**Background**
Simulator centres and driving schools run seats all day and pay for their own repairs. They need a hexapod motion platform: a floor frame, six powered links and a moving deck that carries a cockpit and its rider. It stands indoors, often upstairs, in rooms with little height to spare.

**Goals**
- Carry 250 kg, cockpit and rider together.
- From mid-height, each motion alone: heave ±50 mm, surge ±65 mm, sway ±60 mm, pitch and roll ±7°, yaw ±8°.
- With full load, reach 1 g in heave and 0.5 g level.
- Pass on road texture without any knock that the rider can feel when the force reverses.
- Let both rider and operator stop it. It must then come down by itself, even without mains, and start again only after a reset. Emergency stop to ISO 13850.
- Let the owner's staff replace a motor, link or drive on site with hand tools. No scheduled greasing.

**Constraints**
- Deck top at most 520 mm above the floor at its lowest.
- With the deck centred, the machine stands inside a 1.15 m circle, stop stations apart.
- At most 135 kg without cockpit, carried in by hand in units of at most 25 kg.
- Single-phase 230 V, 3,000 W.
- Floor anchors are M10. Each side of the frame takes the buyer's 40 × 80 mm T-slot extension arm.
- 100 machines a year. This is a mid-priced professional product: cost matters, but downtime matters more.
- The maker assembles and tests in house. It buys from the usual local trades: welding, foundry, tube bending, moulding, machining, sheet metal, extrusion, printing, joinery and circuit boards.

## Design

## What 250 kg asks of six links

Deck, pins and eyes add about 20 kg, so 270 kg moves. Its weight is 2,650 N, and 1 g of heave asks the same again. Surge and sway reverse the links' forces many times a second, so any play is felt as a knock. The low deck and the 1.15 m circle leave little room for tall actuators.

## Cranks instead of screws

Six ball-screw actuators would give the travel. They also bring six nuts to grease and wear, against the brief. A geared crank allows a smaller motor, but 5 arcminutes of backlash on a 48 mm crank is 0.07 mm of knock at every reversal. I choose motors that turn the cranks directly, two at each deck tip, with their axles level.

The crank is 48 mm and the rod 298 mm between eyes. Between dead centres the deck rises 118.5 mm, or ±59 mm. A 40 mm crank on the same rod gives ±49 mm, just short. A 60 mm crank costs a fifth of the force.

At mid-heave the rod leans about 45°, and the deck rises 67 mm per radian of crank. One g of heave therefore needs 2,650 × 0.067 / 6 = 29.6 N m a motor.

## Air carries the standing weight

Without help, each motor would hold those 29.6 N m all day, against 14.1 N m rated. Steel springs could carry the weight, but they suit only one load, and riders and cockpits differ. Three air legs do it with adjustable pressure. A 50 mm bore gives 1,178 N at 6 bar, so the full load needs about 4.5 bar. Two 0.4 litre tanks on each leg keep the force fairly even. Heave uses 118 mm of the 140 mm stroke.

Each cylinder and its tanks stand on one milled aluminium plate, whose drilled passages replace hoses and fittings.

## The motor and its overhung pin

The stator and magnets are a bought 132 mm outer-rotor set: 53.3 V, 13.5 rpm/V, 56 A peak. The torque constant gives 39.6 N m. Saturation may hold it to about 35.5 N m, an estimate to be measured on the first motor. That still gives 6 × 35.5 / 0.067 = 3.2 kN, or 1.2 g.

Hub, shaft, drum and bell are turned parts; the bell starts as a sand casting. At 600 a year that needs only a simple pattern.

At peak torque, with the crank square to it, a rod bears 39.6 / 0.048 = 825 N. A drive that trips in motion is worse, and I design for 2.3 kN. The rod's eye stands 76 mm in front of the front bearing, and the two 6005 bearings are 83 mm apart. The front one bears 2.3 × 159 / 83 = 4.4 kN, against about 6.5 kN static. The 10 mm pin of the axle sees 2,300 × 15 / 97 = 355 MPa of bending at its shoulder, on top of its nut's pull, so it is quenched and tempered 42CrMo4 with a 0.8 mm fillet.

The rods are 20 mm aluminium tube with M10 rod ends. Their long-necked balls allow 26°; the worst set of crank angles asks 25.3°.

## Three blocks kept upright by beams

One welded frame would be a single heavy unit, and its mounting faces would need machining after welding. Three equal blocks can be carried in by hand. Each has a sand-cast A356 base and motor mount, milled where they meet and located by dowels: one in a hole, one in a slot, so hole spacing need not be exact.

The blocks stand on rubber feet, which can't keep them upright against the rods. Three 60 × 20 mm aluminium beams do. Each end laps 82 mm of a block's lug and is held there by four M8 screws. An end moment of 300 N m gives about 95 MPa at the first counterbore, where 6061-T6 yields at about 240 MPa; fatigue there and the cast lug are still to be calculated. The air legs push down on 10 mm steel hangers under the beams.

## A cast deck with nine pivots

Milling the 50 mm deck from plate would start with over 60 kg of aluminium. Sand casting gives 8 mm ribs and a 12 mm rim directly. The rim's tabs and the cored rib crossings avoid thick places that would freeze last. Plywood covers close it above and below.

Six rod eyes and three leg eyes sit in slots at the tips. An M10 bolt clamps each ball between a steel sleeve and a steel seat, so the aluminium isn't crushed by the ball's small end face.

## Power for a tenth of a second

A heave stroke at 3.2 kN and 1 m/s takes 3.2 kW before winding losses, more than the supply gives. Three 0.47 F capacitors, one in each block, cover the peak: falling from 53.3 to 45 V they release 575 J. Winding losses add about 6 × 1.5 × 56² × 0.12 = 3.4 kW; less the supply's 2.7 kW, a tenth of a second then asks 390 J. Stopping 270 kg from 1 m/s returns 135 J, which lifts the bus to about 55 V. The worst case is estimated at 57.3 V, still under their 63 V, which it would take 795 J to reach.

Each block has one drive board for two motors. It lies under a lid and sheds its heat into the mount's shelf. A printed nylon case in the middle holds the distribution board, router and presence radars, and lets their radio through.

## Coming down without mains

Either stop station, or a relay that drops when the mains fails, shuts the fill and vent valves, and each leg bleeds through a 1 mm orifice. The drives lower the deck. A magnetic switch, glued to each air cylinder, closes when its tip is down. Once all three have closed, and not before, a relay opens the vent valves, so that the legs can empty before the drives let go: air left in them would let an off-centre load lean the deck slowly over. After 2 s a timed relay makes the drives short the windings, whatever the controllers do, and the air lets the deck down against that drag. There is no mechanical brake. The machine starts again only when a reset button on a stop station is pressed and let go, after all four stop relays have dropped.

## Leads, tubes and order of building

The deck itself needs no wire; the rider's stop station goes on the seat, on its own 3 m lead. Inside the machine three 6 mm air tubes flex, each with a 200 mm free loop, and beside each of them the thin lead of a leg's switch. Bus leads rise through slots in the case floor to terminals on top of the board.

Feet come first, then the blocks, screwed down while nothing stands over the screws. Motors, drives and lids follow, then beams with the air and power units, the case, rods, legs and deck. To free a rod, staff undo one nut and one bolt. Nine bolts free the deck.

## Check against the brief

- **Payload 250 kg:** air support and motor torque suffice by the sums above; to be proved by a load test.
- **Travel:** met. Heave ±58.7 mm, surge −75 to +83 mm, sway ±72 mm, pitch −7.98 to +8.09°, roll ±8.7°, yaw ±9.8°.
- **Acceleration:** 1.2 g in heave by calculation, and about 0.7 g in surge and 0.6 g in sway as estimates, less when the load's centre stands high; all to be tested. How high it may stand at 0.5 g must first be calculated and put to the buyer.
- **Knock at reversal:** to be tested. There are no gears, but the rod ends will wear; after how many hours they must be changed is to be settled before release.
- **Stop and descent, ISO 13850:** to be tested, reset included, also with off-centre loads and with a drive tripped.
- **Repair with hand tools:** to be tested; the screws behind the motors are the tightest job.
- **No greasing:** met, with sealed bearings, lined rod ends and an oil-free compressor.
- **Deck height:** met, 472 mm over the screw heads at bottom dead centre.
- **Floor circle:** met, about 1,013 mm over the axle ends.
- **Mass:** the budget is 105.5 kg, while the pieces add up to nearer 119 kg. Both are under 135 kg; to be weighed. The heaviest units are the deck, at about 18 kg, and a block with its two motors but without its foot, at an estimated 20 kg; both are under 25 kg.
- **Supply:** not shown yet; to be measured. The rectifier can give 3,000 W from 230 V, but its losses would come on top at the socket. Its current limit is therefore set to 50 A: 50 × 53.3 = 2,665 W, and at the 91% efficiency asked of it 2,665 / 0.91 = 2,929 W at the socket. That leaves 11% less power for long, hard rides. The 71 W to spare must also cover the limit's tolerance and the 12 V output; if it doesn't, the limit must come down.
- **Anchors and arms:** met, with four 11 mm holes in each foot and a socket in each base.
- **Cost:** not costed; the trades' quotes are needed before release.

Three weak spots remain. After a stop, an off-centre load leans the deck slowly over if the air legs aren't empty, because they alone can't hold it level. Whether 2 s is enough to lower the deck and empty them, and how far the deck leans if a drive has tripped, have to be tested. Through its orifice alone a leg takes 4 s to lose half its pressure, so both times must be worked out before release, and the relay's 2 s or the valves' bore changed to suit. With full load the controllers limit sideways speed to 0.5 m/s: a trip at 1 m/s would put an estimated 5 kN in a rod, over twice the design load. A controller's fault mustn't break a rod under the rider, so each drive itself keeps its crank from moving the deck faster than 1 m/s, whatever the controllers ask. Every part that carries a rod's force, the motor's shaft included, must then bear 5 kN, and that need is missed. The front bearing would see 5 × 159 / 83 = 9.6 kN, too much for a 6005, and the axle's pin 5,000 × 15 / 97 = 773 MPa before its nut's pull. Bearing, hub, shaft, crank plate, axle and rod ends have to be worked out together, at some cost in weight, and mounts, beams and deck pivots checked for the same force. And the rod ends have under 1° of tilt to spare, so stronger ones must tilt as far.

I haven't yet put the stronger rod drive into the model that follows, and it holds up its release.

design.py (build123d, millimetres) builds the pieces and their assembly, and ends with product, the parts list, where each made piece names the folder of its shop programs. Its other words: bodies: what moves as one, the first standing still; joins: how the copies of a body hold; joints: a tree, each at 0 in the pose drawn; stops: copies that meet at the end of a range; loops: pins that close a linkage; cables: drawn only; order: each copy with the way it comes from, and how far; show: about six seconds of the product at work; carries: the load of its use; yearly: how many are made in a year; spec: the ratings, loads, sizes and flows of such a product; drives: what moves each axis; tools: tool points with their payload; tolerances: datums, sizes and fits that matter, by piece. Part 1 of 4:

FILE: design.py
"""Six-motor rotary Stewart platform: direct-drive cranks, three air legs, 250 kg payload."""
import math

from build123d import *


# The three deck tips lie toward -y and 120 degrees from it; the three motor blocks lie between them.
# Sizes named for a tip are measured in that tip's frame, those for a block with the block at +y.
THIRDS = (0, 120, 240)
SIDES = (1, -1)
CLEAR = {3: 3.4, 4: 4.5, 5: 5.5, 6: 6.6, 8: 9, 10: 11}
PITCH = {3: 0.5, 4: 0.7, 5: 0.8, 6: 1, 8: 1.25, 10: 1.5, 12: 1.75, 16: 2}
DRAFT, STOCK = 1, 2  # of castings and mouldings; on a casting's machined faces
UP = (Align.CENTER, Align.CENTER, Align.MIN)
DOWN = (Align.CENTER, Align.CENTER, Align.MAX)


def polar(r, angle):
    return r * math.cos(math.radians(angle)), r * math.sin(math.radians(angle))


def turned(point, angle):
    c, s = polar(1, angle)
    return (point[0] * c - point[1] * s, point[0] * s + point[1] * c, *point[2:])


def beside(x, y):
    """A point of the neighbouring tip's frame, in the block's frame."""
    return turned((x, y), 120)


def both(points):
    """Points and their mirror images across x = 0."""
    return [(s * p[0], *p[1:]) for p in points for s in (SIDES if p[0] else (1,))]


def whole(half):
    """An outline from its right half, which is given from -y to +y."""
    return [*half, *((-x, y) for x, y in reversed(half))]


def thrice(points):
    return [turned(p, a) for a in THIRDS for p in points]


# Linkage
MOTOR_X, MOTOR_Z, WALL_Y = 210, 248, -235  # motor axis, and the mount's face
CRANK, CRANK_ANGLE = 48, 26
CRANK_RANGE = (-78, 102)  # a little past both dead centres
EYE_Y, ROD_LENGTH = -402, 298
PIVOT_X, PIVOT_Y = 39, -418
LEG_Y, LEG_Z = -394, 40  # the air leg's lower eye
EYE_X, EYE_Z = (a + b for a, b in zip((MOTOR_X, MOTOR_Z), polar(CRANK, CRANK_ANGLE)))
PIVOT_Z = EYE_Z + math.sqrt(ROD_LENGTH**2 - (EYE_X - PIVOT_X) ** 2 - (EYE_Y - PIVOT_Y) ** 2)
ROD_SPAN = math.sqrt(ROD_LENGTH**2 - (EYE_Y - PIVOT_Y) ** 2)  # in the crank's plane
HEAVE_ENDS = [MOTOR_Z + math.sqrt((ROD_SPAN + s * CRANK) ** 2 - (MOTOR_X - PIVOT_X) ** 2) for s in SIDES]  # at the dead centres, 118.5 apart
NEUTRAL = sum(HEAVE_ENDS) / 2 - PIVOT_Z

# Feet and their rails (strut channel 41 x 21)
FOOT_Y, FOOT_L, FOOT_W, FOOT_H = 330, 600, 160, 95
FOOT_TOP_L, FOOT_TOP_W, FOOT_SKIRT, FOOT_CORNER = 576, 108, 22, 25
RECESS_W, RECESS_X, RECESS_Z = 70, 281, 39
DRAIN_W, DRAIN_H = 26, 14
ANCHORS, ANCHOR_D, SCOOP_D = both([(234, 69), (234, -69)]), 11, 26  # M10 floor anchors
CORE_COUNT, CORE_PITCH, CORE_L = 10, 57, 40
CORE_ROWS = ((0, 24, 62), (41.5, 25, 77), (-41.5, 25, 77))  # place across, width, depth
RAIL_L, RAIL_W, RAIL_H, RAIL_T, RAIL_SLOT, RAIL_LIP = 584, 41, 21, 2.5, 22, 7
STRIP_X = (170, RAIL_L / 2)  # closure strips shut the rails' slots beyond the block
# The holding-down screw clamps the rail's lips between its nut and the sleeve's flange; the base's tab floats between a pad and a bush.
HOLD_X, PAD, PAD_T, PAD_GAP, PAD_R, PAD_HOLE = 147, 40, 3, 5, 5, 12.5
HOLD_SLEEVE, HOLD_BORE, HOLD_HOLE, HOLD_FLANGE, HOLD_SPIGOT = 12, 8.5, 16, (38, 2.2), (21.5, 6)
BUSH_D, BUSH_T, BUSH_SQUEEZE, HOLD_WASHER_T = 28, 3, 0.5, 3

# Block base
BASE_Z = FOOT_H + PAD_GAP
BASE_T, TAB_T, TAB_R, BASE_R = 18, 8, 15, 6
BASE_TOP = BASE_Z + BASE_T
HOLD_TOP = BASE_Z + TAB_T + BUSH_T - BUSH_SQUEEZE
BASE_IN, BASE_OUT, BASE_EDGE = 238, 398, -266
HAT_Y, HAT_H, HAT_TOP, HAT_ROOT = 338, 57, 94, 116
SOCKET_W, SOCKET_H, SOCKET_Y = 81, 47, 346  # takes a 40 x 80 T-slot extension arm
SOCKET_RELIEF = 10.5  # frees the arm's square corners
ARM_HOLES = both([(20, 359), (20, 386)])
BASE_WINDOW = (0, 296, 84, 36)

# Motor mount
WALL_T, WALL_CAST, WALL_IN, WALL_OUT = 14, 16, 155, 264
WALL_STOCK, SIDE_T, SIDE_END, SIDE_Z, FRONT_Y = 4.5, 10, -162, 170, 330
SHELF_Z, SHELF_T, SHELF_X, SHELF_Y, TONGUE_X, TONGUE_Y = 258, 8, 92, 172, 24, 136
SHELF_TOP = SHELF_Z + SHELF_T
EAR_TOP, EAR_SHOULDER, EAR_HALF = 298, 280, 30
GAP_Y = -205  # the slot in the shelf behind each motor
SPOT_D, SPOT_DEPTH, ACCESS_D, ACCESS_Y = 86, 6, 20, -180
MOUNT_SCREWS = both([beside(x, -228.5) for x in (168, 200, 250)])
MOUNT_DOWELS = both([beside(225, -228.5)])
DOWEL_SLOT = (7, 6.04)  # the first dowel sets the mount's place; the second only clocks it, in a slot along the line between them
MOUNT_SINK, MOUNT_TAP, DOWEL_DEPTH = 7, 20, 12
FRONT_W, FRONT_TOP, FRONT_T, FRONT_R, FRONT_SCREW_Z = 84, 232, 3, 20, 196  # the cover on the outer wall

# Lid and drive
LID_T, LID_R, LID_H, LID_FOOT, LID_GAP = 1.5, 1.5, 36, 19, 0.5
LID_OUT, LID_IN, LID_X, LID_SIDE, LID_STEP, LID_CORNER = 310, 170, 66, -203, 232, 160
LID_CAP_Y, LID_CAP_D, LID_CAP_HOLE = 240, 56, 50
VENT_X, VENT_W, VENT_H, VENT_RISE = 177, 20, 4, 22
NOTCH_X, NOTCH_W, NOTCH_H, EDGING_T = 212, 28, 29, 1  # where a motor's leads enter the lid
LID_SCREWS = both([(0, 317), (77, 186), (77, 214)])
BOARD_T, SPACER_H = 1.6, 5
BOARD_Z = SHELF_TOP + SPACER_H
BOARD_TOP = BOARD_Z + BOARD_T
DRIVE_Y, DRIVE_W, DRIVE_L = 238, 112, 124
DRIVE_HOLES = both([(51, -57), (51, 57)])
PHASE_X, PHASE_ROWS, PHASE_MIRROR = 47, (45, 23, 1), 42  # the phases' lugs; the second motor's lie turned about
PHASE_SPOTS = [(s * PHASE_X, row if s > 0 else PHASE_MIRROR - row) for s in SIDES for row in PHASE_ROWS]
PHASE_TURNS, PHASE_LUG_L, PHASE_LUG_T = (20, 55, 55, 55, 55, 20), 16, 0.8  # each lug points toward its motor's lead
POWER_W, POWER_H, POWER_PITCH, POWER_HOLE = 10.5, 6, 4.435, 1.85  # the boards' M5 power terminals, and the grid of their pins
POWER_TOP = BOARD_TOP + POWER_H
LINK_X, RIBBON_X, LINK_Z = (-30, -20), 26, 277  # bus leads and ribbon between case and drive

# Capacitor
CAP_D, CAP_L, CAP_Y, CAP_Z, CAP_POLES = 76, 220, 74, 172, 32
TROUGH, TROUGH_T, CLAMP_Y, CLAMP_W, CLAMP_X = (120, 271), 4, 180, 30, 48
CRADLE_FOOT, KEEL_W, CRADLE_SCREWS = 30, 32, both([(20, 263)])
TERMINAL_L, TAB = 13, 1  # the capacitor's M5 terminals, and the tabs on them
# Its end, seen from the middle of the frame: the fuse lies level between the plus terminal and a brass post in the holder, all under a cover
POLE_TURN, FUSE_PITCH, FUSE_D, FUSE_L, FUSE_TAB_W = -45, 41.8, 17.7, 26, 12.7  # BS 88 size LET
PLUS, MINUS = polar(CAP_POLES / 2, POLE_TURN), polar(-CAP_POLES / 2, POLE_TURN)
FUSE_END, MINUS_LEAN, LUG_L, LUG_D = (PLUS[0] - FUSE_PITCH, PLUS[1]), 30, 36, 10
HOLDER_D, HOLDER_T, HOLDER_GRIP, HOOD_T, HOOD_Z = 89, 3, 12, 2, 33
HOLDER_GAP, HOLDER_LEDGE = 3, 33  # the holder stands off the can's end face, on a ledge outside this radius
HOLDER_TOP = HOLDER_GAP + HOLDER_T
HOOD_SCREWS = [(28, 12), (-5, -32)]
SAFETY_R, SAFETY_D, SAFETY_WINDOW, HOOD_SLOT, HOOD_SLOT_PITCH = 19, 8, 16, (14, 3), 5.5  # the can's safety vent lies above its axis, and blows through holder and cover
SAFETY_VENT = polar(SAFETY_R, POLE_TURN + 90)
FUSE_POST_AF, FUSE_POST_L, FUSE_BOSS_D, SPRING_WASHER = 10, 10, 16, (11, 5.3, 1.2)  # each joint is metal from its screw's head to its thread, and has a spring washer

# Motor, along its axis from the mount's face
MOTOR_D = 132
SPIGOT_D, SPIGOT_L, FLANGE_D, FLANGE_T, NECK_D, RING_D = 60, 15, 90, 12, 58, 72
HUB_SCREWS = [polar(37, 45 + 90 * k) for k in range(4)]
LEAD_R, LEAD_HOLE = 41, 10  # the phase lead's way
SHIELD_Z, SHIELD_T, COLLAR_D = 40, 3, 68
SEAT_D, HUB_END, HUB_BORE, HUB_MOUTH = 64, 97, 41, 48
STACK_Z, STACK_L, STATOR_D, SLOTS, POLES = 53, 40, 116, 36, 30
DRUM_Z, DRUM_END, DRUM_BORE = 44, 105, 124
MAGNET_T, MAGNET_W = 3.4, 10.5
BELL_Z, BELL_FACE, BELL_ROUND, BELL_RING, RING_DEPTH = 99, 115, 6, 82, 1
BELL_POCKETS, POCKET_D, POCKET_DEPTH = [polar(46, 60 * k) for k in range(1, 6)], 20, 8
SHAFT_D, BEARING_D, BEARING_W, INNER_RING_D = 25, 47, 12, 32  # 6005-2RS
BEARINGS_Z = (2, HUB_END - BEARING_W)  # 83 apart: the front one bears 1.92 times the rod's force
HEAD_D, HEAD_T, SHOULDER_D = 58, 8, 31  # the plate's five screws clamp the bell on the shaft's flange
HEAD_TOP = BELL_Z + HEAD_T
TAIL_D, TAIL_Z, THREAD_Z = 14, -12.5, -8
LOCKNUT_T, SENSOR_D, SENSOR_T = 7, 6, 2.5
ENCODER_D, ENCODER_HOLES, ENCODER_TAP = 59, both([(27, 0)]), 9
PLATE_T, PLATE_R, LOBE_R = 6, 33, 13
PLATE_SCREWS = [polar(24, 36 + 72 * k) for k in range(5)]
AXLE_PILOT, AXLE_THREAD, AXLE_COLLAR, COLLAR_L, AXLE_FLATS = 14, 16, 24, 12, 21
PIN_FILLET, BALL_CHAMFER = 0.8, 1

# Rod ends (M10, 10 bore, long-necked ball) and rods
EYE_D, EYE_W, BALL_D, BALL_W, BALL_END, PIN_D = 28, 10, 20, 30, 15, 10
EYE_REACH, EYE_SEAT, NUT_H, FEMALE_REACH = 58, 40, 8.4, 50
ROD_D, ROD_BORE, ROD_TAP = 20, 8, 22
AXLE_L = WALL_Y - EYE_Y - BALL_W / 2 - BELL_FACE - PLATE_T  # collar and cone

# Tie beam, leg hanger and bay
# The beams keep the blocks upright: each end laps a lug of the base's full thickness, and four staggered M8 screws hold it shut against 300 N m.
BEAM_L, BEAM_W, BEAM_H, BEAM_Y = 340, 60, 20, -276
BEAM_Z = BASE_TOP
BEAM_TOP, BEAM_BACK = BEAM_Z + BEAM_H, BEAM_Y + BEAM_W / 2
LUG_X, LUG_BACK, LUG_FRONT, LUG_ROOT = 88, -260, -300, (155, -207)  # the lug's tip between its two edges, and where its gusset runs into the base
BEAM_SCREWS, BEAM_DOWELS = both([(101, -286), (118, -263), (135, -286), (157, -263)]), both([(118, -286), (138, -263)])  # sunk from above, where a driver reaches them
BEAM_PILOTS = BEAM_DOWELS[:2]  # at each end the inner dowel stands in a hole, the outer in a slot along the line between them
BEAM_SLOTS = [((x, y), math.degrees(math.atan2(y - v, x - u))) for (u, v), (x, y) in zip(BEAM_PILOTS, BEAM_DOWELS[2:])]
BEAM_SINK, BEAM_SINK_D, BEAM_DOWEL_L, BEAM_DOWEL_OUT, BEAM_DOWEL_HOLE = 8, 14, 16, 6, 8
HANGER_Y, HANGER_W, HANGER_T, HANGER_R, HANGER_KNEE, HANGER_TIP = -296, 124, 10, 12, 72, 24
HANGER_SCREWS = both([(15, -262), (45, -262)])
VALVE_SCREWS, TUBE_X, TUBE_Z, TUBE_HOLE, POST_HOLE = both([(46, 82)]), -22, 61, 10, 16.5
POST_D, POST_TIP, POST_STUD, POST_FLATS, POST_FLATS_Z = 36, 18, 33, 30, 3
POST_L = HANGER_Y - LEG_Y - BALL_W / 2
BAY_W, BAY_Y, BAY_T, BAY_EAR = 172, -122, 4, 10
BAY_TOP = BEAM_TOP + BAY_T
BAY_SCREWS = both([(91, -264)])
UNIT_SCREWS = both([(44, -173), (44, -230)])
BEAM_EARTH, UNIT_EARTH = (75, -256), (105, -205)  # under the beam and under the rectifier
AIR_OUTLETS, LOW_OUTLET = ((22, -176), (-6, -142)), (TUBE_X, -155)  # on top for the far legs, underneath for the near one
BLEEDS, BLEED_D = [(12 + 24 * k, LOW_OUTLET[1]) for k in range(3)], 1  # under the manifold: each leg's throttle, and its orifice
OUTLET_HOLE = 20  # lets a 12 mm socket down on the fitting's hexagon
DUMP_Y, DUMP_FOOT = -200, 2.5  # the discharge resistor, under the rectifier's plate
DUMP_SCREWS = [(s * 20, DUMP_Y + s * 10.5) for s in SIDES]

# Air leg, measured from its lower eye
TANK_PLATE_Z, TANK_PLATE_T, STUD_L = FEMALE_REACH + NUT_H, 18, 40
CYLINDER_Z = TANK_PLATE_Z + TANK_PLATE_T
CYLINDER_D, CYLINDER_L, CYLINDER_BORE, STROKE, EXTENDED, PISTON_T, PISTON_ROD = 58, 220, 50, 140, 58, 20, 12
CAP_T = 26  # the lower end cap
BARREL_RIB_W, GLAND_SEAM = 8, (12, 1)  # four ribs run along the barrel; the seam round the rod's gland, by its radius and width
CYLINDER_SCREWS = [polar(21, 45 + 90 * k) for k in range(4)]
TANKS, TANK_D, TANK_L = both([(31, -51)]), 60, 194
PORT_Y, PORT_D, PORT_TAP, TANK_NECK = -19, 7, 10, 9
SEAL_SEAT = (13.5, 1.2)  # squeezes a 10 x 1.5 O-ring by a fifth
PASSAGE_D, PASSAGE_Z, PLUG_D, PLUG_TAP = 6.8, (6, 7), 8, 12  # wide enough for the piston at 1 m/s
LEG_LENGTH = math.hypot(PIVOT_Z - LEG_Z, PIVOT_Y - LEG_Y)
LEG_LEAN = math.degrees(math.atan2(LEG_Y - PIVOT_Y, PIVOT_Z - LEG_Z))
SWITCH, LEG_DOWN = (8, 8, 26), LEG_LENGTH - math.hypot(HEAVE_ENDS[1] - LEG_Z, PIVOT_Y - LEG_Y)
SWITCH_Z = CAP_T + PISTON_T / 2 + EXTENDED - LEG_DOWN  # on the cylinder, where the piston's magnet stands when the deck is down

# Deck, from its underside
DECK_H, PIVOT_H, DECK_EDGE = 50, 13, 1
DECK_Z = PIVOT_Z - PIVOT_H
DECK_SIDE, DECK_TIP, TIP_X, TIP_CORNER = 322, -463, 86, -443
RIM_T, RIB_T, DECK_BOSS, MIDDLE_BOSS, COVER_TAP = 12, 8, 20, 30, 34
COVER_T, COVER_SIDE, COVER_TIP, UNDER_TIP, COVER_R, COVER_PLAY = 10, 315, -395, -361, 10, 0.5
SPAR_X, SPAR_Y, INNER_R, EDGE_Y = 57, -207, 66, 305
EDGE_SCREWS = (0, 75, 150, 265)
COVER_SCREWS = [(0, 0), *thrice([(0, INNER_R), *both([(SPAR_X, SPAR_Y)]), *both([(x, EDGE_Y) for x in EDGE_SCREWS])])]
UNDER_SCREWS = thrice([(0, INNER_R), *both([(x, EDGE_Y) for x in EDGE_SCREWS[::2]])])
# Where no rib meets the rim, a cover screw has a shallow tab for a boss, and where two ribs cross they join in a ring: neither makes a heavy place in the casting
RIM_TABS, RIM_TAB_T = thrice(both([(x, EDGE_Y) for x in EDGE_SCREWS[1::2]])), 10
RIM_TAB_Z = DECK_H - COVER_T - RIM_TAB_T
CROSSINGS, CROSSING_D, CROSSING_BORE = thrice([(0, turned((SPAR_X, SPAR_Y), 120)[1])]), 30, 12
TIP_WALL_Y = COVER_TIP + 8  # the inside of the wall behind each tip, which feeds the rim's ends from the tip's block
CELL_W, CELL_ROWS, CELL_X = 30, ((-405, -432), (-440, -457)), 63
# Each ball is clamped over its whole end faces between a steel sleeve and a steel seat, and the bolt's plain shank runs through it
SLEEVE_D, SLEEVE_L, PIVOT_BORE, PIVOT_EDGE, PIVOT_BOLT_L = 18, 30, 10.1, 0.6, 100
SHANK_D, SHANK_L, SHANK_HOLE, SEAT_FLANGE = 14, 8, 9.5, (22, 2)
SLOT_X, SLOT_H, SLOT_Y = 98, 34, (PIVOT_Y + BALL_W / 2 + SEAT_FLANGE[1], -435)  # the eyes' room
NUT_X, NUT_CHAMFERS = (58, 89), (8, 3)  # the slot's inner and outer edges give way to the rods' jam nuts
RIM_HOLES, RIM_HOLE_D = both([(301, DECK_SIDE, DECK_H / 2)]), 4
SCALLOP_R, SCALLOP_DEPTH, FACE_W, FACE_H, FACE_DEPTH = 19, 7, 104, 24, 2
PIVOTS = (PIVOT_X, 0, -PIVOT_X)
WASHER_D, WASHER_T = 20, 1.5

# Central case
CASE_Z, CASE_AF, CASE_T, CASE_COVER_T, STANDOFF_L = 250, 240, 2, 3, 25
WELL_Z, WELL_W, WELL_WINDOW = 219, 63, (52, 18)  # the router's well; its sockets face the compressor's bay
BOBBIN_Y, BOBBIN_D, BOBBIN_H, BOBBIN_STUD = 150, 20, 15, 15
MAIN_AF, MAIN_HOLES = 216, thrice(both([(50, 92)]))
SOCKETS = ((-11, 18, 9), (9, 16, 9))  # place, width and height in the near wall
SOCKET_Z, LEAD_SLOT_Y = 261, -92
VALVE_TURN, PUMP_TURN, SUPPLY_TURN = THIRDS
# The bus leads rise through the distribution board, and their lugs are screwed down from above
LUG_Y, LUG_REACH, BUS_LUG_T, BUS_LUG_DROP, LEAD_SLOT_W = 62, 15, 2.5, 16, 14
CAP_LEAD_X, SUPPLY_LEAD_X = 22, 12
PLUG_NOTCH = (52, -68)  # the air system's plugs lie in it: width, and its inner edge
AIR_PLUGS_X = (-16.5, 3, 19.5)  # sensors, valves, compressor
RADAR_PLUG, SOCKET_PLUGS, SUPPLY_PLUGS = (-42, -101), ((-38, -101), (34, -101)), ((-6, -77), (6, -77))  # upright headers for thin leads
JACK_EDGE, JACK_ROW_W, JACK_ROW_H = -115, 66, 17  # a tongue of the board bears three sockets, behind a window in the wall
USB_X, JACK_X, STOP_PORT_X = -21, 0, 20
JACK_PEGS = [turned((JACK_X + s * 5.7, JACK_EDGE + 11.5), PUMP_TURN) for s in SIDES]
PEG_IN = 5.15  # the Micro-Fit headers' pegs, from the board's edge
PLUG_PEGS = [*((x, PLUG_NOTCH[1] + PEG_IN) for x in (*AIR_PLUGS_X[::2], *(AIR_PLUGS_X[1] + s * 5.35 for s in SIDES))), turned((STOP_PORT_X, JACK_EDGE + PEG_IN), PUMP_TURN)]


def section(points, plane=Plane.XZ):
    """A closed polygon on a plane; on Plane.XZ its points are radius and height."""
    with BuildSketch(plane) as outline:
        with BuildLine():
            Polyline(*points, close=True)
        make_face()
    return outline.sketch


def plan(points, z=0):
    return section(points, Plane.XY.offset(z))


def across(y):
    """The plane at y whose x and y are the product's x and z; it faces -y."""
    return Plane.XZ.offset(-y)


def side_x(y, distance):
    """Where a long edge of the deck, at that distance from the middle, passes y in a tip's frame."""
    return (2 * distance + y) / math.sqrt(3)


# ---------------------------------------------------------------- feet

def foot_hollows():
    """The drain and the cores in the sole."""
    with BuildPart() as hollows:
        Box(FOOT_L, DRAIN_W, DRAIN_H, align=UP)
        for y, width, depth in CORE_ROWS:
            with BuildSketch():
                with Locations((0, y)), GridLocations(CORE_PITCH, 0, CORE_COUNT, 1):
                    RectangleRounded(CORE_L, width, 6)
            extrude(amount=depth, taper=DRAFT)
    return hollows.part


def make_foot():
    l, w, c, hollows = FOOT_L / 2, FOOT_W / 2, FOOT_CORNER, foot_hollows()
    with BuildPart() as foot:
        extrude(plan(whole([(l - c, -w), (l, c - w), (l, w - c), (l - c, w)])), FOOT_H, dir=(0, 0, 1))
        extrude(section(whole([(w, 0), (w, FOOT_SKIRT), (FOOT_TOP_W / 2, FOOT_H)]), Plane.YZ), l, both=True, mode=Mode.INTERSECT)
        extrude(section(whole([(l, 0), (FOOT_TOP_L / 2, FOOT_H)])), w, both=True, mode=Mode.INTERSECT)
        with Locations(*both([(RECESS_X + 20, 0, RECESS_Z)])):
            Box(40, RECESS_W, FOOT_H, align=UP, mode=Mode.SUBTRACT)
        with Locations((0, 0, FOOT_H - RAIL_H)):
            Box(FOOT_L, RAIL_W + 0.2, RAIL_H, align=UP, mode=Mode.SUBTRACT)
        with BuildSketch(Plane.XY.offset(FOOT_SKIRT + 1)):
            with Locations(*[(x, y + math.copysign(10, y)) for x, y in ANCHORS]):
                SlotCenterToCenter(20, SCOOP_D, rotation=90)
        extrude(amount=FOOT_H, mode=Mode.SUBTRACT)
        with Locations(*ANCHORS):
            Cylinder(ANCHOR_D / 2, FOOT_H, align=UP, mode=Mode.SUBTRACT)
        add(hollows, mode=Mode.SUBTRACT)
    return foot.part


def rail_section():
    w, s, t, h = RAIL_W / 2, RAIL_SLOT / 2, RAIL_T, RAIL_H
    half = [(w, 0), (w, h), (s, h), (s, h - RAIL_LIP), (s + t, h - RAIL_LIP), (s + t, h - t), (w - t, h - t), (w - t, t)]
    return whole(half)


def make_foot_rail():
    with BuildPart() as rail:
        extrude(section(rail_section(), Plane.YZ), RAIL_L / 2, both=True)
    return rail.part


def make_isolator():
    with BuildPart() as pad:
        with BuildSketch():
            RectangleRounded(PAD, PAD, PAD_R)
            Circle(PAD_HOLE / 2, mode=Mode.SUBTRACT)
        extrude(amount=PAD_T)
    return pad.part


def rail_sleeve_profile():
    """From the spigot in the rail's slot to the flange, which lies on the rail at 0; and on from the flange to the washer's seat."""
    (flange, t), (spigot, depth), r, top = HOLD_FLANGE, HOLD_SPIGOT, HOLD_SLEEVE / 2 - 0.05, HOLD_TOP - FOOT_H
    return [(spigot / 2 - 1, -depth), (spigot / 2, 1 - depth), (spigot / 2, 0), (flange / 2, 0)], [(flange / 2, t), (r, t), (r, top - 0.3), (r - 0.3, top)]


def make_rail_sleeve():
    low, high = rail_sleeve_profile()
    with BuildPart() as sleeve:
        revolve(section([(0, low[0][1]), *low, *high, (0, high[-1][1])]))
        Hole(HOLD_BORE / 2)
    return sleeve.part


# ---------------------------------------------------------------- motor block

def base_outline():
    x, y = turned((HOLD_X, FOOT_Y), -120)
    half = [LUG_ROOT, (LUG_X, LUG_BACK), (LUG_X, LUG_FRONT), (x - 2 * TAB_R, LUG_FRONT),
            (x - TAB_R, y - TAB_R), (x + TAB_R, y - TAB_R), (x + TAB_R, BASE_EDGE), (306, BASE_EDGE)]
    points = [beside(*p) for p in half]
    points[0], points[-1] = (points[0][0], BASE_IN), (points[-1][0], BASE_OUT)
    with BuildSketch() as outline:
        Polygon(*whole(points), align=None)
        fillet(outline.vertices(), BASE_R)
    return outline.sketch


def base_casting():
    """The base as it is cast, parted at the underside."""
    thick, depth = BASE_T + 2 * STOCK, BASE_OUT - HAT_Y
    with BuildPart() as casting:
        extrude(Pos(0, 0, -STOCK) * base_outline(), thick, dir=(0, 0, 1), taper=DRAFT)
        with BuildSketch(Plane.XY.offset(-STOCK)):
            with Locations(BASE_WINDOW[:2]):
                RectangleRounded(*BASE_WINDOW[2:], 6)
        extrude(amount=thick, taper=-1.5 * DRAFT, mode=Mode.SUBTRACT)
        for z, width, less in ((BASE_T + STOCK, HAT_ROOT, 1), (HAT_H + STOCK, HAT_TOP, 2.6)):
            with BuildSketch(Plane.XY.offset(z)):
                with Locations((0, HAT_Y + depth / 2)):
                    Rectangle(width, depth - less)
        loft()
    return casting.part


def hat_root():
    """What stands above the mount's face."""
    with BuildSketch() as root:
        with Locations((0, HAT_Y + 0.5)):
            Rectangle(HAT_ROOT, BASE_OUT - HAT_Y + 30, align=(Align.CENTER, Align.MIN))
    return root.sketch


def base_steps():
    """The outlines of the steps down to the holding-down tabs."""
    x, y = turned((HOLD_X, FOOT_Y), -120)
    corners = [(x - TAB_R - 1, y + TAB_R), (x - TAB_R - 1, y - TAB_R - 16), (x + TAB_R + 16, y - TAB_R - 16), (x + TAB_R + 16, y + TAB_R)]
    steps = []
    for s in SIDES:
        with BuildSketch() as step:
            Polygon(*[(s * u, v) for u, v in (beside(*p) for p in corners[::s])], align=None)
            fillet(step.vertices(), TAB_R)
        steps.append(step.sketch)
    return steps


def socket_outline():
    inset = SOCKET_RELIEF / math.sqrt(2)
    with BuildSketch() as socket:
        with Locations((0, SOCKET_Y + 40)):
            Rectangle(SOCKET_W, 80)
        with Locations(*both([(SOCKET_W / 2 - inset, SOCKET_Y + inset)])):
            Circle(SOCKET_RELIEF + 0.1)
    return socket.sketch


LUG_SCREWS, LUG_DOWELS = (both([beside(x, y) for x, y in points if x > 0]) for points in (BEAM_SCREWS, BEAM_DOWELS))


def make_block_base():
    casting, root = base_casting(), hat_root()
    with BuildPart() as base:
        add(casting)
        split(bisect_by=Plane.XY)
        split(bisect_by=Plane.XY.offset(HAT_H), keep=Keep.BOTTOM)
        with BuildSketch(Plane.XY.offset(BASE_T)):
            Circle(2 * BASE_OUT)
            add(root, mode=Mode.SUBTRACT)
        extrude(amount=STOCK, mode=Mode.SUBTRACT)
        extrude(socket_outline(), SOCKET_H, mode=Mode.SUBTRACT)
        for outline in base_steps():
            extrude(Pos(0, 0, TAB_T) * outline, BASE_T, dir=(0, 0, 1), mode=Mode.SUBTRACT)
        for points, d in ((both([(HOLD_X, FOOT_Y)]), HOLD_HOLE), (ARM_HOLES, CLEAR[8]), (CRADLE_SCREWS, 5), (MOUNT_SCREWS, CLEAR[6]), (MOUNT_DOWELS + LUG_DOWELS, 6), (LUG_SCREWS, 8)):
            with Locations(*points):
                Cylinder(d / 2, HAT_H, align=UP, mode=Mode.SUBTRACT)
        with Locations(*MOUNT_SCREWS):
            Cylinder(5.5, MOUNT_SINK, align=UP, mode=Mode.SUBTRACT)
    return base.part


def motor_plane(s):
    """The mount's face for one motor, in the block's frame; its x runs level and its y up."""
    x, y = beside(MOTOR_X, WALL_Y)
    u, v = beside(0, -1)
    return Plane((s * x, y, MOTOR_Z), x_dir=(-v, s * u, 0), z_dir=(s * u, v, 0))


def mount_casting(top=0, bottom=0):
    """The mount as it is cast, parted under the shelf; top and bottom are stock on those faces."""
    face, back = WALL_Y - WALL_STOCK, WALL_Y + WALL_CAST
    root, rib = WALL_IN + SIDE_T, WALL_OUT - SIDE_T
    meet = lambda x, y: beside(x, -(2 * y - x * math.sqrt(3)))  # where a rib runs into the outer wall
    outer = [beside(WALL_IN, back), beside(WALL_IN, face), beside(WALL_OUT, face), meet(WALL_OUT, FRONT_Y)]
    inner = [meet(rib, FRONT_Y - SIDE_T), beside(rib, back)]
    mirrored = lambda points: [(-x, y) for x, y in reversed(points)]
    step = (SHELF_X, beside(WALL_IN, 0)[1] + (SHELF_X - beside(WALL_IN, 0)[0]) / math.sqrt(3))
    with BuildPart() as casting:
        with BuildSketch(Plane.XY.offset(SHELF_Z)):
            Polygon(*outer, *mirrored(outer), *mirrored(inner), *inner, align=None)
        extrude(amount=BASE_TOP - bottom - SHELF_Z, taper=DRAFT)
        with BuildSketch(Plane.XY.offset(SHELF_Z)):
            Polygon(*whole([(TONGUE_X, TONGUE_Y), (TONGUE_X + 16, SHELF_Y - 4), (SHELF_X, SHELF_Y - 4), step, *outer[1:]]), align=None)
        extrude(amount=SHELF_T + top, taper=DRAFT)
        for s in SIDES:
            flip = lambda points: [(s * x, y) for x, y in (beside(*p) for p in points[::s])]
            extrude(plan(flip([(root, GAP_Y), (root, back), (rib, back), (rib, GAP_Y)]), SHELF_Z), SHELF_T + top, dir=(0, 0, 1), taper=-DRAFT, mode=Mode.SUBTRACT)
            extrude(plan(flip([(WALL_IN, SIDE_END), (WALL_IN, WALL_Y + 4), (root, WALL_Y + 4), (root, SIDE_END)]), SHELF_Z), SHELF_Z - SIDE_Z, dir=(0, 0, -1), taper=DRAFT)
            ear = extrude(plan(flip([(WALL_IN, back), (WALL_IN, face), (WALL_OUT, face), (WALL_OUT, back)]), SHELF_Z), EAR_TOP - SHELF_Z, dir=(0, 0, 1), taper=DRAFT, mode=Mode.PRIVATE)
            half = (WALL_OUT - WALL_IN) / 2 + 1
            crown = section(whole([(half, 0), (half, EAR_SHOULDER - MOTOR_Z), (EAR_HALF, EAR_TOP - MOTOR_Z)]), motor_plane(s))
            add(ear & extrude(crown, 30, both=True, mode=Mode.PRIVATE))
    return casting.part


def access_plane(s):
    x, y = beside(WALL_IN, ACCESS_Y)
    u, v = beside(-1, 0)
    return Plane((s * x, y, MOTOR_Z + HUB_SCREWS[2][1]), z_dir=(s * u, v, 0))


def dowel_slot():
    with BuildSketch(Plane.XY.offset(BASE_TOP)) as slot:
        with Locations(MOUNT_DOWELS[1]):
            SlotOverall(*DOWEL_SLOT)
    return slot.sketch


DRIVE_SCREWS = [(x, y + DRIVE_Y) for x, y in DRIVE_HOLES]
FRONT_PLANE = Plane((0, FRONT_Y - (SHELF_Z - FRONT_SCREW_Z) * math.tan(math.radians(DRAFT)), FRONT_SCREW_Z), x_dir=(-1, 0, 0), z_dir=(0, *polar(1, -DRAFT)))


def make_motor_mount():
    casting = mount_casting()
    with BuildPart() as mount:
        add(casting)
        for s in SIDES:
            with Locations(motor_plane(s)):
                Box(130, 300, 10, align=UP, mode=Mode.SUBTRACT)
                Cylinder(SPIGOT_D / 2, 2 * WALL_CAST, mode=Mode.SUBTRACT)
                with Locations(*HUB_SCREWS):
                    Cylinder(CLEAR[6] / 2, 2 * WALL_CAST + 2, mode=Mode.SUBTRACT)
                with Locations((0, LEAD_R)):
                    Cylinder(LEAD_HOLE / 2, 2 * WALL_CAST + 2, mode=Mode.SUBTRACT)
                with Locations((0, 0, -WALL_T)):
                    Cylinder(SPOT_D / 2, SPOT_DEPTH, align=DOWN, mode=Mode.SUBTRACT)
            with Locations(access_plane(s)):
                Cylinder(ACCESS_D / 2, 2 * SIDE_T + 2, mode=Mode.SUBTRACT)
        with Locations((0, 0, BASE_TOP)):
            with Locations(*MOUNT_SCREWS):
                Cylinder(3, MOUNT_TAP, align=UP, mode=Mode.SUBTRACT)
            with Locations(MOUNT_DOWELS[0]):
                Cylinder(3, DOWEL_DEPTH, align=UP, mode=Mode.SUBTRACT)
        extrude(dowel_slot(), DOWEL_DEPTH, mode=Mode.SUBTRACT)
        for points, d in ((LID_SCREWS, 4), (DRIVE_SCREWS, 3), ([(0, BOBBIN_Y)], 6)):
            with Locations((0, 0, SHELF_TOP)), Locations(*points):
                Cylinder(d / 2, SHELF_T, align=DOWN, mode=Mode.SUBTRACT)
        with Locations(FRONT_PLANE):
            Cylinder(3, 2 * SIDE_T, mode=Mode.SUBTRACT)
    return mount.part


def make_block_cover():
    """Its lower edge stands on the base, so one screw holds it."""
    low, high = BASE_TOP + 0.5 - FRONT_SCREW_Z, FRONT_TOP - FRONT_SCREW_Z
    with BuildPart() as plate:
        with BuildSketch() as outline:
            Polygon(*whole([(FRONT_W / 2, low), (FRONT_W / 2, high)]), align=None)
            fillet(outline.vertices().group_by(Axis.Y)[-1], FRONT_R)
            Circle(CLEAR[6] / 2, mode=Mode.SUBTRACT)
        extrude(amount=FRONT_T)
    return plate.part


def lid_outline():
    """The lid's outside, seen from above."""
    on_side = lambda y: ((-LID_SIDE - y / 2) / math.cos(math.radians(30)), y)
    corner = beside(LID_CORNER, LID_SIDE)
    return whole([(LID_X, LID_IN), (LID_X, LID_STEP), corner, on_side(LID_OUT)])


def lid_flanges():
    """For each skirt: the edge that it hangs from, whether it has a foot, and its notches and vents (place along the edge, width, sill, top)."""
    p = lid_outline()
    openings = [(NOTCH_X - LID_CORNER, NOTCH_W, 0, NOTCH_H), (VENT_X - LID_CORNER, VENT_W, VENT_RISE - VENT_H / 2, VENT_RISE + VENT_H / 2)]
    return [(p[7], p[0], False, [(LID_X + sum(LINK_X) / 2, 24, 0, 22), (LID_X + RIBBON_X, 20, 0, 22)]),
            (p[0], p[1], True, []), (p[2], p[3], False, openings), (p[3], p[4], True, []),
            (p[4], p[5], False, [(math.dist(p[4], p[5]) - place, *rest) for place, *rest in openings]), (p[6], p[7], True, [])]


LID_BEND = LID_R + LID_T
LID_RELIEF = 4.5  # each skirt stops so far short of the corners


def lid_top():
    """The flat top, between the bends."""
    with BuildSketch() as top:
        Polygon(*lid_outline(), align=None)
        offset(amount=-LID_BEND, kind=Kind.INTERSECTION)
        with Locations((0, LID_CAP_Y)):
            Circle(LID_CAP_HOLE / 2, mode=Mode.SUBTRACT)
    return top.sketch


def make_block_lid():
    t, r, h, b = LID_T, LID_R, LID_H, LID_BEND
    with BuildPart() as lid:
        extrude(Pos(0, 0, h - t) * lid_top(), t, dir=(0, 0, 1))
        for a, e, foot, notches in lid_flanges():
            along = (Vector(*e) - Vector(*a)).normalized()
            edge = Plane(Vector(*a) + along * LID_RELIEF, x_dir=(along.Y, -along.X, 0), z_dir=-along)
            with BuildSketch(edge):
                with BuildLine():
                    CenterArc((-b, h - b), b, 0, 90)
                    CenterArc((-b, h - b), r, 0, 90)
                    Line((-b, h), (-b, h - t))
                    if foot:
                        Line((0, h - b), (0, b))
                        Line((-t, h - b), (-t, b))
                        CenterArc((r, b), r, 180, 90)
                        CenterArc((r, b), b, 180, 90)
                        Polyline((r, t), (LID_FOOT, t), (LID_FOOT, 0), (r, 0))
                    else:
                        Polyline((0, h - b), (0, LID_GAP), (-t, LID_GAP), (-t, h - b))
                make_face()
            extrude(amount=math.dist(a, e) - 2 * LID_RELIEF, dir=along)
            for place, width, sill, top in notches:
                with Locations(Plane(Vector(*a, sill) + along * place, x_dir=along)):
                    Box(width, 4 * t, top - sill, align=UP, mode=Mode.SUBTRACT)
        with Locations(*LID_SCREWS):
            Cylinder(CLEAR[4] / 2, t, align=UP, mode=Mode.SUBTRACT)
    return lid.part


def make_drive_board():
    with BuildPart() as board:
        with BuildSketch():
            RectangleRounded(DRIVE_W, DRIVE_L, 3)
            with Locations(*DRIVE_HOLES):
                Circle(1.6, mode=Mode.SUBTRACT)
            with Locations(*PHASE_SPOTS), GridLocations(POWER_PITCH, POWER_PITCH, 3, 3):
                Circle(POWER_HOLE / 2, mode=Mode.SUBTRACT)
        extrude(amount=BOARD_T)
    return board.part


GAP_PAD = (60, 70)  # leads the transistors' heat into the shelf


def make_gap_pad():
    with BuildPart() as pad:
        with BuildSketch():
            RectangleRounded(*GAP_PAD, 3)
        extrude(amount=SPACER_H)
    return pad.part


CLAMP_SCREWS, CLAMP_GAP, CLAMP_EAR = [(CLAMP_X, CLAMP_Y)], 2, 8


def make_capacitor_cradle():
    r, drop = CAP_D / 2, CAP_Z - BASE_TOP
    with BuildPart() as cradle:
        with BuildSketch(across(TROUGH[1])):
            Circle(r + TROUGH_T)
            with Locations((0, -r / 2)):
                Rectangle(4 * r, 2 * r, align=(Align.CENTER, Align.MIN), mode=Mode.SUBTRACT)
        extrude(amount=TROUGH[1] - TROUGH[0])
        with BuildSketch(across(CLAMP_Y + CLAMP_W / 2)):
            Circle(r + TROUGH_T + 0.5)
            with Locations((CLAMP_X - 4, -2)):
                Rectangle(22, 2 * (CLAMP_GAP + CLAMP_EAR + 2))
        extrude(amount=CLAMP_W)
        with Locations((0, TROUGH[1] - CRADLE_FOOT / 2, -drop)):
            Box(56, CRADLE_FOOT, drop - r / 2 - 5, align=UP)
        keel = [(TROUGH[0] + 10, 6 - r), (TROUGH[0] + 10, -r - 1), (BASE_IN, -drop), (TROUGH[1], -drop), (TROUGH[1], 6 - r)]
        extrude(section(keel, Plane.YZ), KEEL_W / 2, both=True)
        with BuildSketch(across(CAP_Y)):
            Circle(r + 0.1)
        extrude(amount=-CAP_L, mode=Mode.SUBTRACT)
        with Locations(*CRADLE_SCREWS):
            Cylinder(CLEAR[5] / 2, drop, align=DOWN, mode=Mode.SUBTRACT)
            Cylinder(5.5, drop - 8, align=DOWN, mode=Mode.SUBTRACT)
        with Locations(*CLAMP_SCREWS):
            Box(30, CLAMP_W, CLAMP_GAP, align=UP, mode=Mode.SUBTRACT)
            Cylinder(CLEAR[4] / 2, r, align=UP, mode=Mode.SUBTRACT)
            Cylinder(2.5, 14, align=DOWN, mode=Mode.SUBTRACT)
    return cradle.part


def make_fuse_holder():
    """A cap on the capacitor's rim, clocked by its terminals and open over its safety vent. A boss, which ends short of the fuse's tab, keeps the post from turning and takes the pull of the plus lead."""
    r = CAP_D / 2 + 0.1
    with BuildPart() as holder:
        revolve(section([(0, HOLDER_GAP), (HOLDER_LEDGE, HOLDER_GAP), (HOLDER_LEDGE, 0), (r, 0), (r, 1 - HOLDER_GRIP), (r + 1, -HOLDER_GRIP), (r + 3, -HOLDER_GRIP),
                         (r + 3, HOLDER_GAP), (HOLDER_D / 2, HOLDER_GAP), (HOLDER_D / 2, HOLDER_TOP), (0, HOLDER_TOP)]))
        with Locations(PLUS, MINUS):
            Hole(6.8)
        with Locations(SAFETY_VENT):
            Hole(SAFETY_WINDOW / 2)
        with Locations(FUSE_END):
            Cylinder(FUSE_BOSS_D / 2, TERMINAL_L - 1, align=UP)
        with BuildSketch(Plane.XY.offset(TERMINAL_L)):
            with Locations(FUSE_END):
                RegularPolygon(FUSE_POST_AF / 2 + 0.1, 6, major_radius=False)
        extrude(amount=-FUSE_POST_L, mode=Mode.SUBTRACT)
        with Locations((0, 0, HOOD_Z)), Locations(*HOOD_SCREWS):
            Cylinder(4, HOOD_Z - HOLDER_GAP, align=DOWN)
            Hole(1.1, 10)
    return holder.part


def make_terminal_cover():
    with BuildPart() as hood:
        with Locations((0, 0, HOLDER_TOP)):
            Cylinder(HOLDER_D / 2, HOOD_Z + HOOD_T - HOLDER_TOP, align=UP)
            chamfer(hood.edges().sort_by(Axis.Z)[-1], 1)
            Cylinder(HOLDER_D / 2 - HOOD_T, HOOD_Z - HOLDER_TOP, align=UP, mode=Mode.SUBTRACT)
        with Locations(Pos(*FUSE_END), Pos(*MINUS) * Rot(0, 0, -MINUS_LEAN)):
            Box(13, 2 * HOLDER_D, TERMINAL_L + LUG_D / 2 + 2.5, align=(Align.CENTER, Align.MIN, Align.MIN), mode=Mode.SUBTRACT)
        with Locations(*HOOD_SCREWS):
            Hole(CLEAR[3] / 2)
        with BuildSketch(Plane.XY.offset(HOOD_Z)):
            with Locations(SAFETY_VENT), GridLocations(0, HOOD_SLOT_PITCH, 1, 3):
                SlotOverall(*HOOD_SLOT)
        extrude(amount=HOOD_T, mode=Mode.SUBTRACT)
    return hood.part


# ---------------------------------------------------------------- motor

def hub_profile():
    """The outside from the encoder's end to the rotor's, and the inside the same way."""
    rear, front = BEARINGS_Z
    p, c, s, b, m = SPIGOT_D / 2 - 0.02, COLLAR_D / 2 - 0.1, SEAT_D / 2 - 0.02, BEARING_D / 2 - 0.01, HUB_MOUTH / 2  # the bearings' seats are 47 N7
    outside = [(p - 0.5, -SPIGOT_L), (p, 0.5 - SPIGOT_L), (p, 0), (FLANGE_D / 2 - 0.5, 0), (FLANGE_D / 2, 0.5), (FLANGE_D / 2, FLANGE_T), (NECK_D / 2, FLANGE_T),
               (NECK_D / 2, SHIELD_Z - 4), (RING_D / 2, SHIELD_Z - 4), (RING_D / 2, SHIELD_Z), (c, SHIELD_Z), (c, STACK_Z), (s, STACK_Z), (s, HUB_END - 1), (s - 1, HUB_END)]
    inside = [(m, -SPIGOT_L), (m, rear - 2), (b, rear - 1), (b, rear + BEARING_W), (HUB_BORE / 2, rear + BEARING_W), (HUB_BORE / 2, front), (b, front), (b, HUB_END - 0.5), (b + 0.5, HUB_END)]
    return outside, inside


def make_stator_hub():
    outside, inside = hub_profile()
    with BuildPart() as hub:
        revolve(section(outside + inside[::-1]))
        with Locations(*HUB_SCREWS):
            Cylinder(3, FLANGE_T, align=UP, mode=Mode.SUBTRACT)
        with BuildSketch():
            with Locations((0, LEAD_R + 5)):
                SlotCenterToCenter(10, LEAD_HOLE, rotation=90)
        extrude(amount=FLANGE_T, mode=Mode.SUBTRACT)
        with Locations((0, 0, -SPIGOT_L)), Locations(*ENCODER_HOLES):
            Cylinder(1.5, ENCODER_TAP, align=UP, mode=Mode.SUBTRACT)
    return hub.part


def make_stator_shield():
    with BuildPart() as shield:
        with BuildSketch():
            Circle(MOTOR_D / 2 - 0.5)
            Circle(COLLAR_D / 2, mode=Mode.SUBTRACT)
            with Locations((0, LEAD_R - 5)):
                SlotCenterToCenter(10, LEAD_HOLE, rotation=90, mode=Mode.SUBTRACT)
        extrude(amount=SHIELD_T)
    return shield.part

def drum_profile():
    r, b = MOTOR_D / 2, DRUM_BORE / 2
    return [(r - 0.5, DRUM_Z), (r, DRUM_Z + 0.5), (r, DRUM_END)], [(b + 0.5, DRUM_Z), (b, DRUM_Z + 0.5), (b, DRUM_END - 0.5), (b + 0.5, DRUM_END)]


def make_drum():
    outside, inside = drum_profile()
    with BuildPart() as drum:
        revolve(section(outside + inside[::-1]))
    return drum.part


BELL_GRIP = DRUM_BORE + 0.09  # pressed into the drum's ground bore


def bell_profile():
    """The outside from the back to the face, and the inside the same way."""
    r, g, b, h = MOTOR_D / 2, BELL_GRIP / 2, SHAFT_D / 2, HEAD_D / 2 + 0.5
    outside = [(g - 0.5, BELL_Z), (g, BELL_Z + 1), (g, DRUM_END), (r, DRUM_END), (r, BELL_FACE)]
    inside = [(h, BELL_Z), (h, HEAD_TOP), (b + 0.8, HEAD_TOP), (b, HEAD_TOP + 0.8), (b, BELL_FACE)]
    return outside, inside


def bell_pockets():
    """Cast hollows in the back; they start at the casting's face. The axle's side stays full."""
    with BuildPart() as pockets:
        with Locations((0, 0, BELL_Z - STOCK)), Locations(*BELL_POCKETS):
            Cone(POCKET_D / 2 + 0.5, POCKET_D / 2 - 1, POCKET_DEPTH + STOCK, align=UP)
        fillet(pockets.edges().group_by(Axis.Z)[-1], 3)
    return pockets.part


def make_bell():
    (outside, inside), pockets = bell_profile(), bell_pockets()
    with BuildPart() as bell:
        revolve(section(outside + inside[::-1]))
        fillet(bell.edges().group_by(Axis.Z)[-1].sort_by(SortBy.LENGTH)[-1], BELL_ROUND)
        revolve(section([(BELL_RING / 2 - RING_DEPTH, BELL_FACE), (BELL_RING / 2, BELL_FACE - RING_DEPTH), (BELL_RING / 2 + RING_DEPTH, BELL_FACE)]), mode=Mode.SUBTRACT)
        add(pockets, mode=Mode.SUBTRACT)
        with Locations((0, 0, BELL_Z)):
            for points, d in ((PLATE_SCREWS, CLEAR[5]), ([(CRANK, 0)], 12)):
                with Locations(*points):
                    Cylinder(d / 2, BELL_FACE - BELL_Z, align=UP, mode=Mode.SUBTRACT)
    return bell.part


def shaft_profile():
    """From the tail to the flange's rim; and on from there to the end of the bell's pilot."""
    r, t, s, h, p, end = SHAFT_D / 2, TAIL_D / 2, SHOULDER_D / 2, HEAD_D / 2, SHAFT_D / 2 - 0.01, BELL_FACE - 0.5
    return ([(t - 0.5, TAIL_Z), (t, TAIL_Z + 0.5), (t, THREAD_Z), (r - 1, THREAD_Z), (r, THREAD_Z + 1), (r, HUB_END), (s, HUB_END), (s, BELL_Z), (h, BELL_Z)],
            [(h, HEAD_TOP - 0.5), (h - 0.5, HEAD_TOP), (p, HEAD_TOP), (p, end - 0.5), (p - 0.5, end)])


def make_rotor_shaft():
    stem, head = shaft_profile()
    with BuildPart() as shaft:
        revolve(section([(0, TAIL_Z), *stem, *head, (0, head[-1][1])]))
        with Locations((0, 0, TAIL_Z)):
            Cylinder(SENSOR_D / 2 + 0.05, SENSOR_T, align=UP, mode=Mode.SUBTRACT)
        with Locations((0, 0, BELL_Z)), Locations(*PLATE_SCREWS):
            Cylinder(2.5, HEAD_T, align=UP, mode=Mode.SUBTRACT)
    return shaft.part


SPACER_L, SPACER_D, SPACER_BORE = BEARINGS_Z[1] - BEARINGS_Z[0] - BEARING_W, 31, SHAFT_D + 0.3


def make_bearing_spacer():
    with BuildPart() as spacer:
        Cylinder(SPACER_D / 2, SPACER_L, align=UP)
        Cylinder(SPACER_BORE / 2, SPACER_L, align=UP, mode=Mode.SUBTRACT)
    return spacer.part


def make_crank_plate():
    lean = math.degrees(math.acos((PLATE_R - LOBE_R) / CRANK))
    a, b = polar(PLATE_R, lean), polar(LOBE_R, lean)
    with BuildPart() as plate:
        with BuildSketch():
            with BuildLine():
                CenterArc((0, 0), PLATE_R, lean, 360 - 2 * lean)
                CenterArc((CRANK, 0), LOBE_R, -lean, 2 * lean)
                for s in SIDES:
                    Line((a[0], s * a[1]), (CRANK + b[0], s * b[1]))
            make_face()
            with Locations(*PLATE_SCREWS):
                Circle(CLEAR[5] / 2, mode=Mode.SUBTRACT)
            with Locations((CRANK, 0)):
                Circle(AXLE_PILOT / 2, mode=Mode.SUBTRACT)
        extrude(amount=PLATE_T)
    return plate.part


AXLE_NUT_L, FLATS_Z = 16, 4
RELIEF_D, RELIEF_Z, RELIEF_W = 9.5, -8.5, 3  # behind the M12 thread


def axle_profile():
    """From the M12 end to the collar, which bears on the crank plate at 0; and on from the collar to the M10 end."""
    p, c, j, seat = AXLE_PILOT / 2 - 0.015, AXLE_COLLAR / 2, PIN_D / 2 - 0.015, AXLE_L + BALL_W
    low, step = -PLATE_T - AXLE_THREAD, RELIEF_Z + RELIEF_W
    stud = [(5, low), (6, low + 1), (6, step), (p - 0.5, step), (p, step + 0.5), (p, 0), (c, 0)]
    pin = [(c, COLLAR_L), (9.5, COLLAR_L), (BALL_END / 2, AXLE_L), (j, AXLE_L), (j, seat), (5, seat), (5, seat + AXLE_NUT_L - 1), (4, seat + AXLE_NUT_L)]
    return stud, pin


def make_cam_axle():
    stud, pin = axle_profile()
    with BuildPart() as axle:
        revolve(section([(0, stud[0][1]), *stud, *pin, (0, pin[-1][1])]))
        fillet(axle.edges().filter_by_position(Axis.Z, AXLE_L - 0.1, AXLE_L + 0.1).filter_by(GeomType.CIRCLE).sort_by(SortBy.RADIUS)[0], PIN_FILLET)
        revolve(section([(RELIEF_D / 2, RELIEF_Z), (6, RELIEF_Z), (6, RELIEF_Z + RELIEF_W), (RELIEF_D / 2, RELIEF_Z + RELIEF_W)]), mode=Mode.SUBTRACT)
        with Locations(*both([(AXLE_FLATS / 2 + 5, 0, FLATS_Z)])):
            Box(10, AXLE_COLLAR, COLLAR_L, align=UP, mode=Mode.SUBTRACT)
    return axle.part


def make_encoder_board():
    with BuildPart() as board:
        with BuildSketch():
            Circle(ENCODER_D / 2)
            with Locations(*ENCODER_HOLES):
                Circle(1.6, mode=Mode.SUBTRACT)
        extrude(amount=BOARD_T)
    return board.part


# ---------------------------------------------------------------- rods, beams and legs

TUBE_L = ROD_LENGTH - 2 * EYE_SEAT


def make_rod():
    with BuildPart() as rod:
        Cylinder(ROD_D / 2, TUBE_L, align=UP)
        chamfer(rod.edges().filter_by(GeomType.CIRCLE), 1)
        Cylinder(ROD_BORE / 2, TUBE_L, align=UP, mode=Mode.SUBTRACT)
        with Locations((0, 0, 0), (0, 0, TUBE_L - ROD_TAP)):
            Cylinder(5, ROD_TAP, align=UP, mode=Mode.SUBTRACT)
    return rod.part


def beam_slot(place, angle):
    with BuildSketch() as slot:
        with Locations(place):
            SlotOverall(*DOWEL_SLOT, rotation=angle)
    return slot.sketch


def make_tie_beam():
    with BuildPart() as beam:
        with Locations((0, BEAM_Y)):
            Box(BEAM_L, BEAM_W, BEAM_H, align=UP)
        with Locations((0, 0, BEAM_H)):
            with Locations(*BEAM_SCREWS):
                CounterBoreHole(CLEAR[8] / 2, BEAM_SINK_D / 2, BEAM_SINK)
            with Locations(*BAY_SCREWS):
                Hole(3)
            with Locations(*HANGER_SCREWS):
                Hole(4)
            with Locations(BEAM_EARTH):
                Hole(2.5)
        with Locations(*BEAM_PILOTS):
            Cylinder(3, BEAM_DOWEL_HOLE, align=UP, mode=Mode.SUBTRACT)
        for slot in BEAM_SLOTS:
            extrude(beam_slot(*slot), BEAM_DOWEL_HOLE, mode=Mode.SUBTRACT)
    return beam.part


def hanger_face(top):
    """The hanger seen from outside, up to that height."""
    w = HANGER_W / 2
    with BuildSketch() as face:
        Polygon(*whole([(HANGER_TIP - 8, LEG_Z - HANGER_TIP), (w, HANGER_KNEE), (w, top)]), align=None)
        fillet(face.vertices().filter_by(lambda v: v.Y < top - 1), 15)
    return face.sketch


def make_leg_hanger():
    t, r, bend = HANGER_T, HANGER_R, HANGER_R + HANGER_T
    with BuildPart() as hanger:
        with BuildSketch(Plane.YZ):
            with BuildLine():
                centre = (HANGER_Y + bend, BEAM_Z - bend)
                CenterArc(centre, bend, 90, 90)
                CenterArc(centre, r, 90, 90)
                Polyline((centre[0], BEAM_Z), (BEAM_BACK, BEAM_Z), (BEAM_BACK, BEAM_Z - t), (centre[0], BEAM_Z - t))
                Polyline((HANGER_Y, centre[1]), (HANGER_Y, 0), (HANGER_Y + t, 0), (HANGER_Y + t, centre[1]))
            make_face()
        extrude(amount=HANGER_W / 2, both=True)
        extrude(across(BEAM_BACK) * hanger_face(BEAM_Z), BEAM_W, mode=Mode.INTERSECT)
        with Locations(across(HANGER_Y)):
            for points, d in (([(0, LEG_Z)], POST_HOLE), (both([(TUBE_X, TUBE_Z)]), TUBE_HOLE), (VALVE_SCREWS, CLEAR[8])):  # one for the air tube, one for the switch's lead
                with Locations(*points):
                    Cylinder(d / 2, t, align=DOWN, mode=Mode.SUBTRACT)
        with Locations((0, 0, BEAM_Z)), Locations(*HANGER_SCREWS):
            Cylinder(CLEAR[8] / 2, t, align=DOWN, mode=Mode.SUBTRACT)
    return hanger.part


POST_TAP = 24


def post_profile():
    return [(7, -POST_STUD), (8, 1 - POST_STUD), (8, 0), (POST_D / 2, 0), (POST_D / 2, 10), (POST_TIP / 2, POST_L - 5), (BALL_END / 2, POST_L)]


def make_leg_post():
    with BuildPart() as post:
        revolve(section([(0, -POST_STUD), *post_profile(), (0, POST_L)]))
        with Locations((0, 0, POST_L)):
            Hole(5, POST_TAP)
        with Locations(*both([(POST_FLATS / 2 + 5, 0, POST_FLATS_Z)])):
            Box(10, POST_D, POST_L, align=UP, mode=Mode.SUBTRACT)
    return post.part


TANK_Y = TANKS[0][1]
TANK_PLATE_R = TANK_D / 2 + 1
CROSS_END, PORT_DEPTH = TANKS[0][0] + TANK_PLATE_R, TANK_PLATE_T - PASSAGE_Z[0] + 2
PASSAGES = [*(((s * CROSS_END, TANK_Y, PASSAGE_Z[0]), (-s, 0, 0), CROSS_END + 4) for s in SIDES),  # mouth, heading, depth
            ((0, TANK_Y - TANK_PLATE_R, PASSAGE_Z[1]), (0, 1, 0), PORT_Y - TANK_Y + TANK_PLATE_R)]


def tank_plate_outline():
    corners = [Vector(0, 0), Vector(*TANKS[1]), Vector(*TANKS[0])]
    with BuildSketch() as outline:
        Polygon(*corners, align=None)
        offset(amount=TANK_PLATE_R)
    return outline.sketch


def make_tank_plate():
    t = TANK_PLATE_T
    with BuildPart() as plate:
        extrude(tank_plate_outline(), t)
        with Locations((0, 0, t)):
            Hole(5)
            with Locations(*CYLINDER_SCREWS):
                Hole(CLEAR[5] / 2)
            with Locations(*TANKS):
                CounterBoreHole(5, SEAL_SEAT[0] / 2, SEAL_SEAT[1], PORT_TAP)
                Hole(4.5, PORT_DEPTH)
            with Locations((0, PORT_Y)):
                CounterBoreHole(PORT_D / 2, SEAL_SEAT[0] / 2, SEAL_SEAT[1], PORT_DEPTH)
        for mouth, heading, depth in PASSAGES:
            with Locations(Plane(mouth, z_dir=heading)):
                Cylinder(PASSAGE_D / 2, depth, align=UP, mode=Mode.SUBTRACT)
                Cylinder(PLUG_D / 2, PLUG_TAP, align=UP, mode=Mode.SUBTRACT)
    return plate.part


def bay_outline(holes):
    x, y = BAY_SCREWS[0]
    half = [(x + BAY_EAR, y - BAY_EAR), (x + BAY_EAR, y + BAY_EAR), (BAY_W / 2, BEAM_BACK + 2), (BAY_W / 2, BAY_Y)]
    with BuildSketch() as outline:
        Polygon(*whole(half), align=None)
        fillet(outline.vertices(), 5)
        for points, d in holes + [(BAY_SCREWS, CLEAR[6])]:
            with Locations(*points):
                Circle(d / 2, mode=Mode.SUBTRACT)
    return outline.sketch


def make_bay_plate():
    with BuildPart() as plate:
        extrude(bay_outline([(UNIT_SCREWS, CLEAR[6]), (DUMP_SCREWS, 3)]), BAY_T)
    return plate.part


def make_valve_plate():
    with BuildPart() as plate:
        extrude(bay_outline([(UNIT_SCREWS[:2], CLEAR[6]), (AIR_OUTLETS, OUTLET_HOLE)]), BAY_T)
    return plate.part


# ---------------------------------------------------------------- deck

def hexagon(side, tip, radius):
    x = side_x(tip, side)
    with BuildSketch() as outline:
        Polygon(*thrice([(-x, tip), (x, tip)]), align=None)
        fillet(outline.vertices(), radius)
    return outline.sketch


def deck_outline():
    x = side_x(TIP_CORNER, DECK_SIDE)
    with BuildSketch() as outline:
        Polygon(*thrice([(-x, TIP_CORNER), (-TIP_X, DECK_TIP), (TIP_X, DECK_TIP), (x, TIP_CORNER)]), align=None)
        fillet(outline.vertices(), 3)
    return outline.sketch
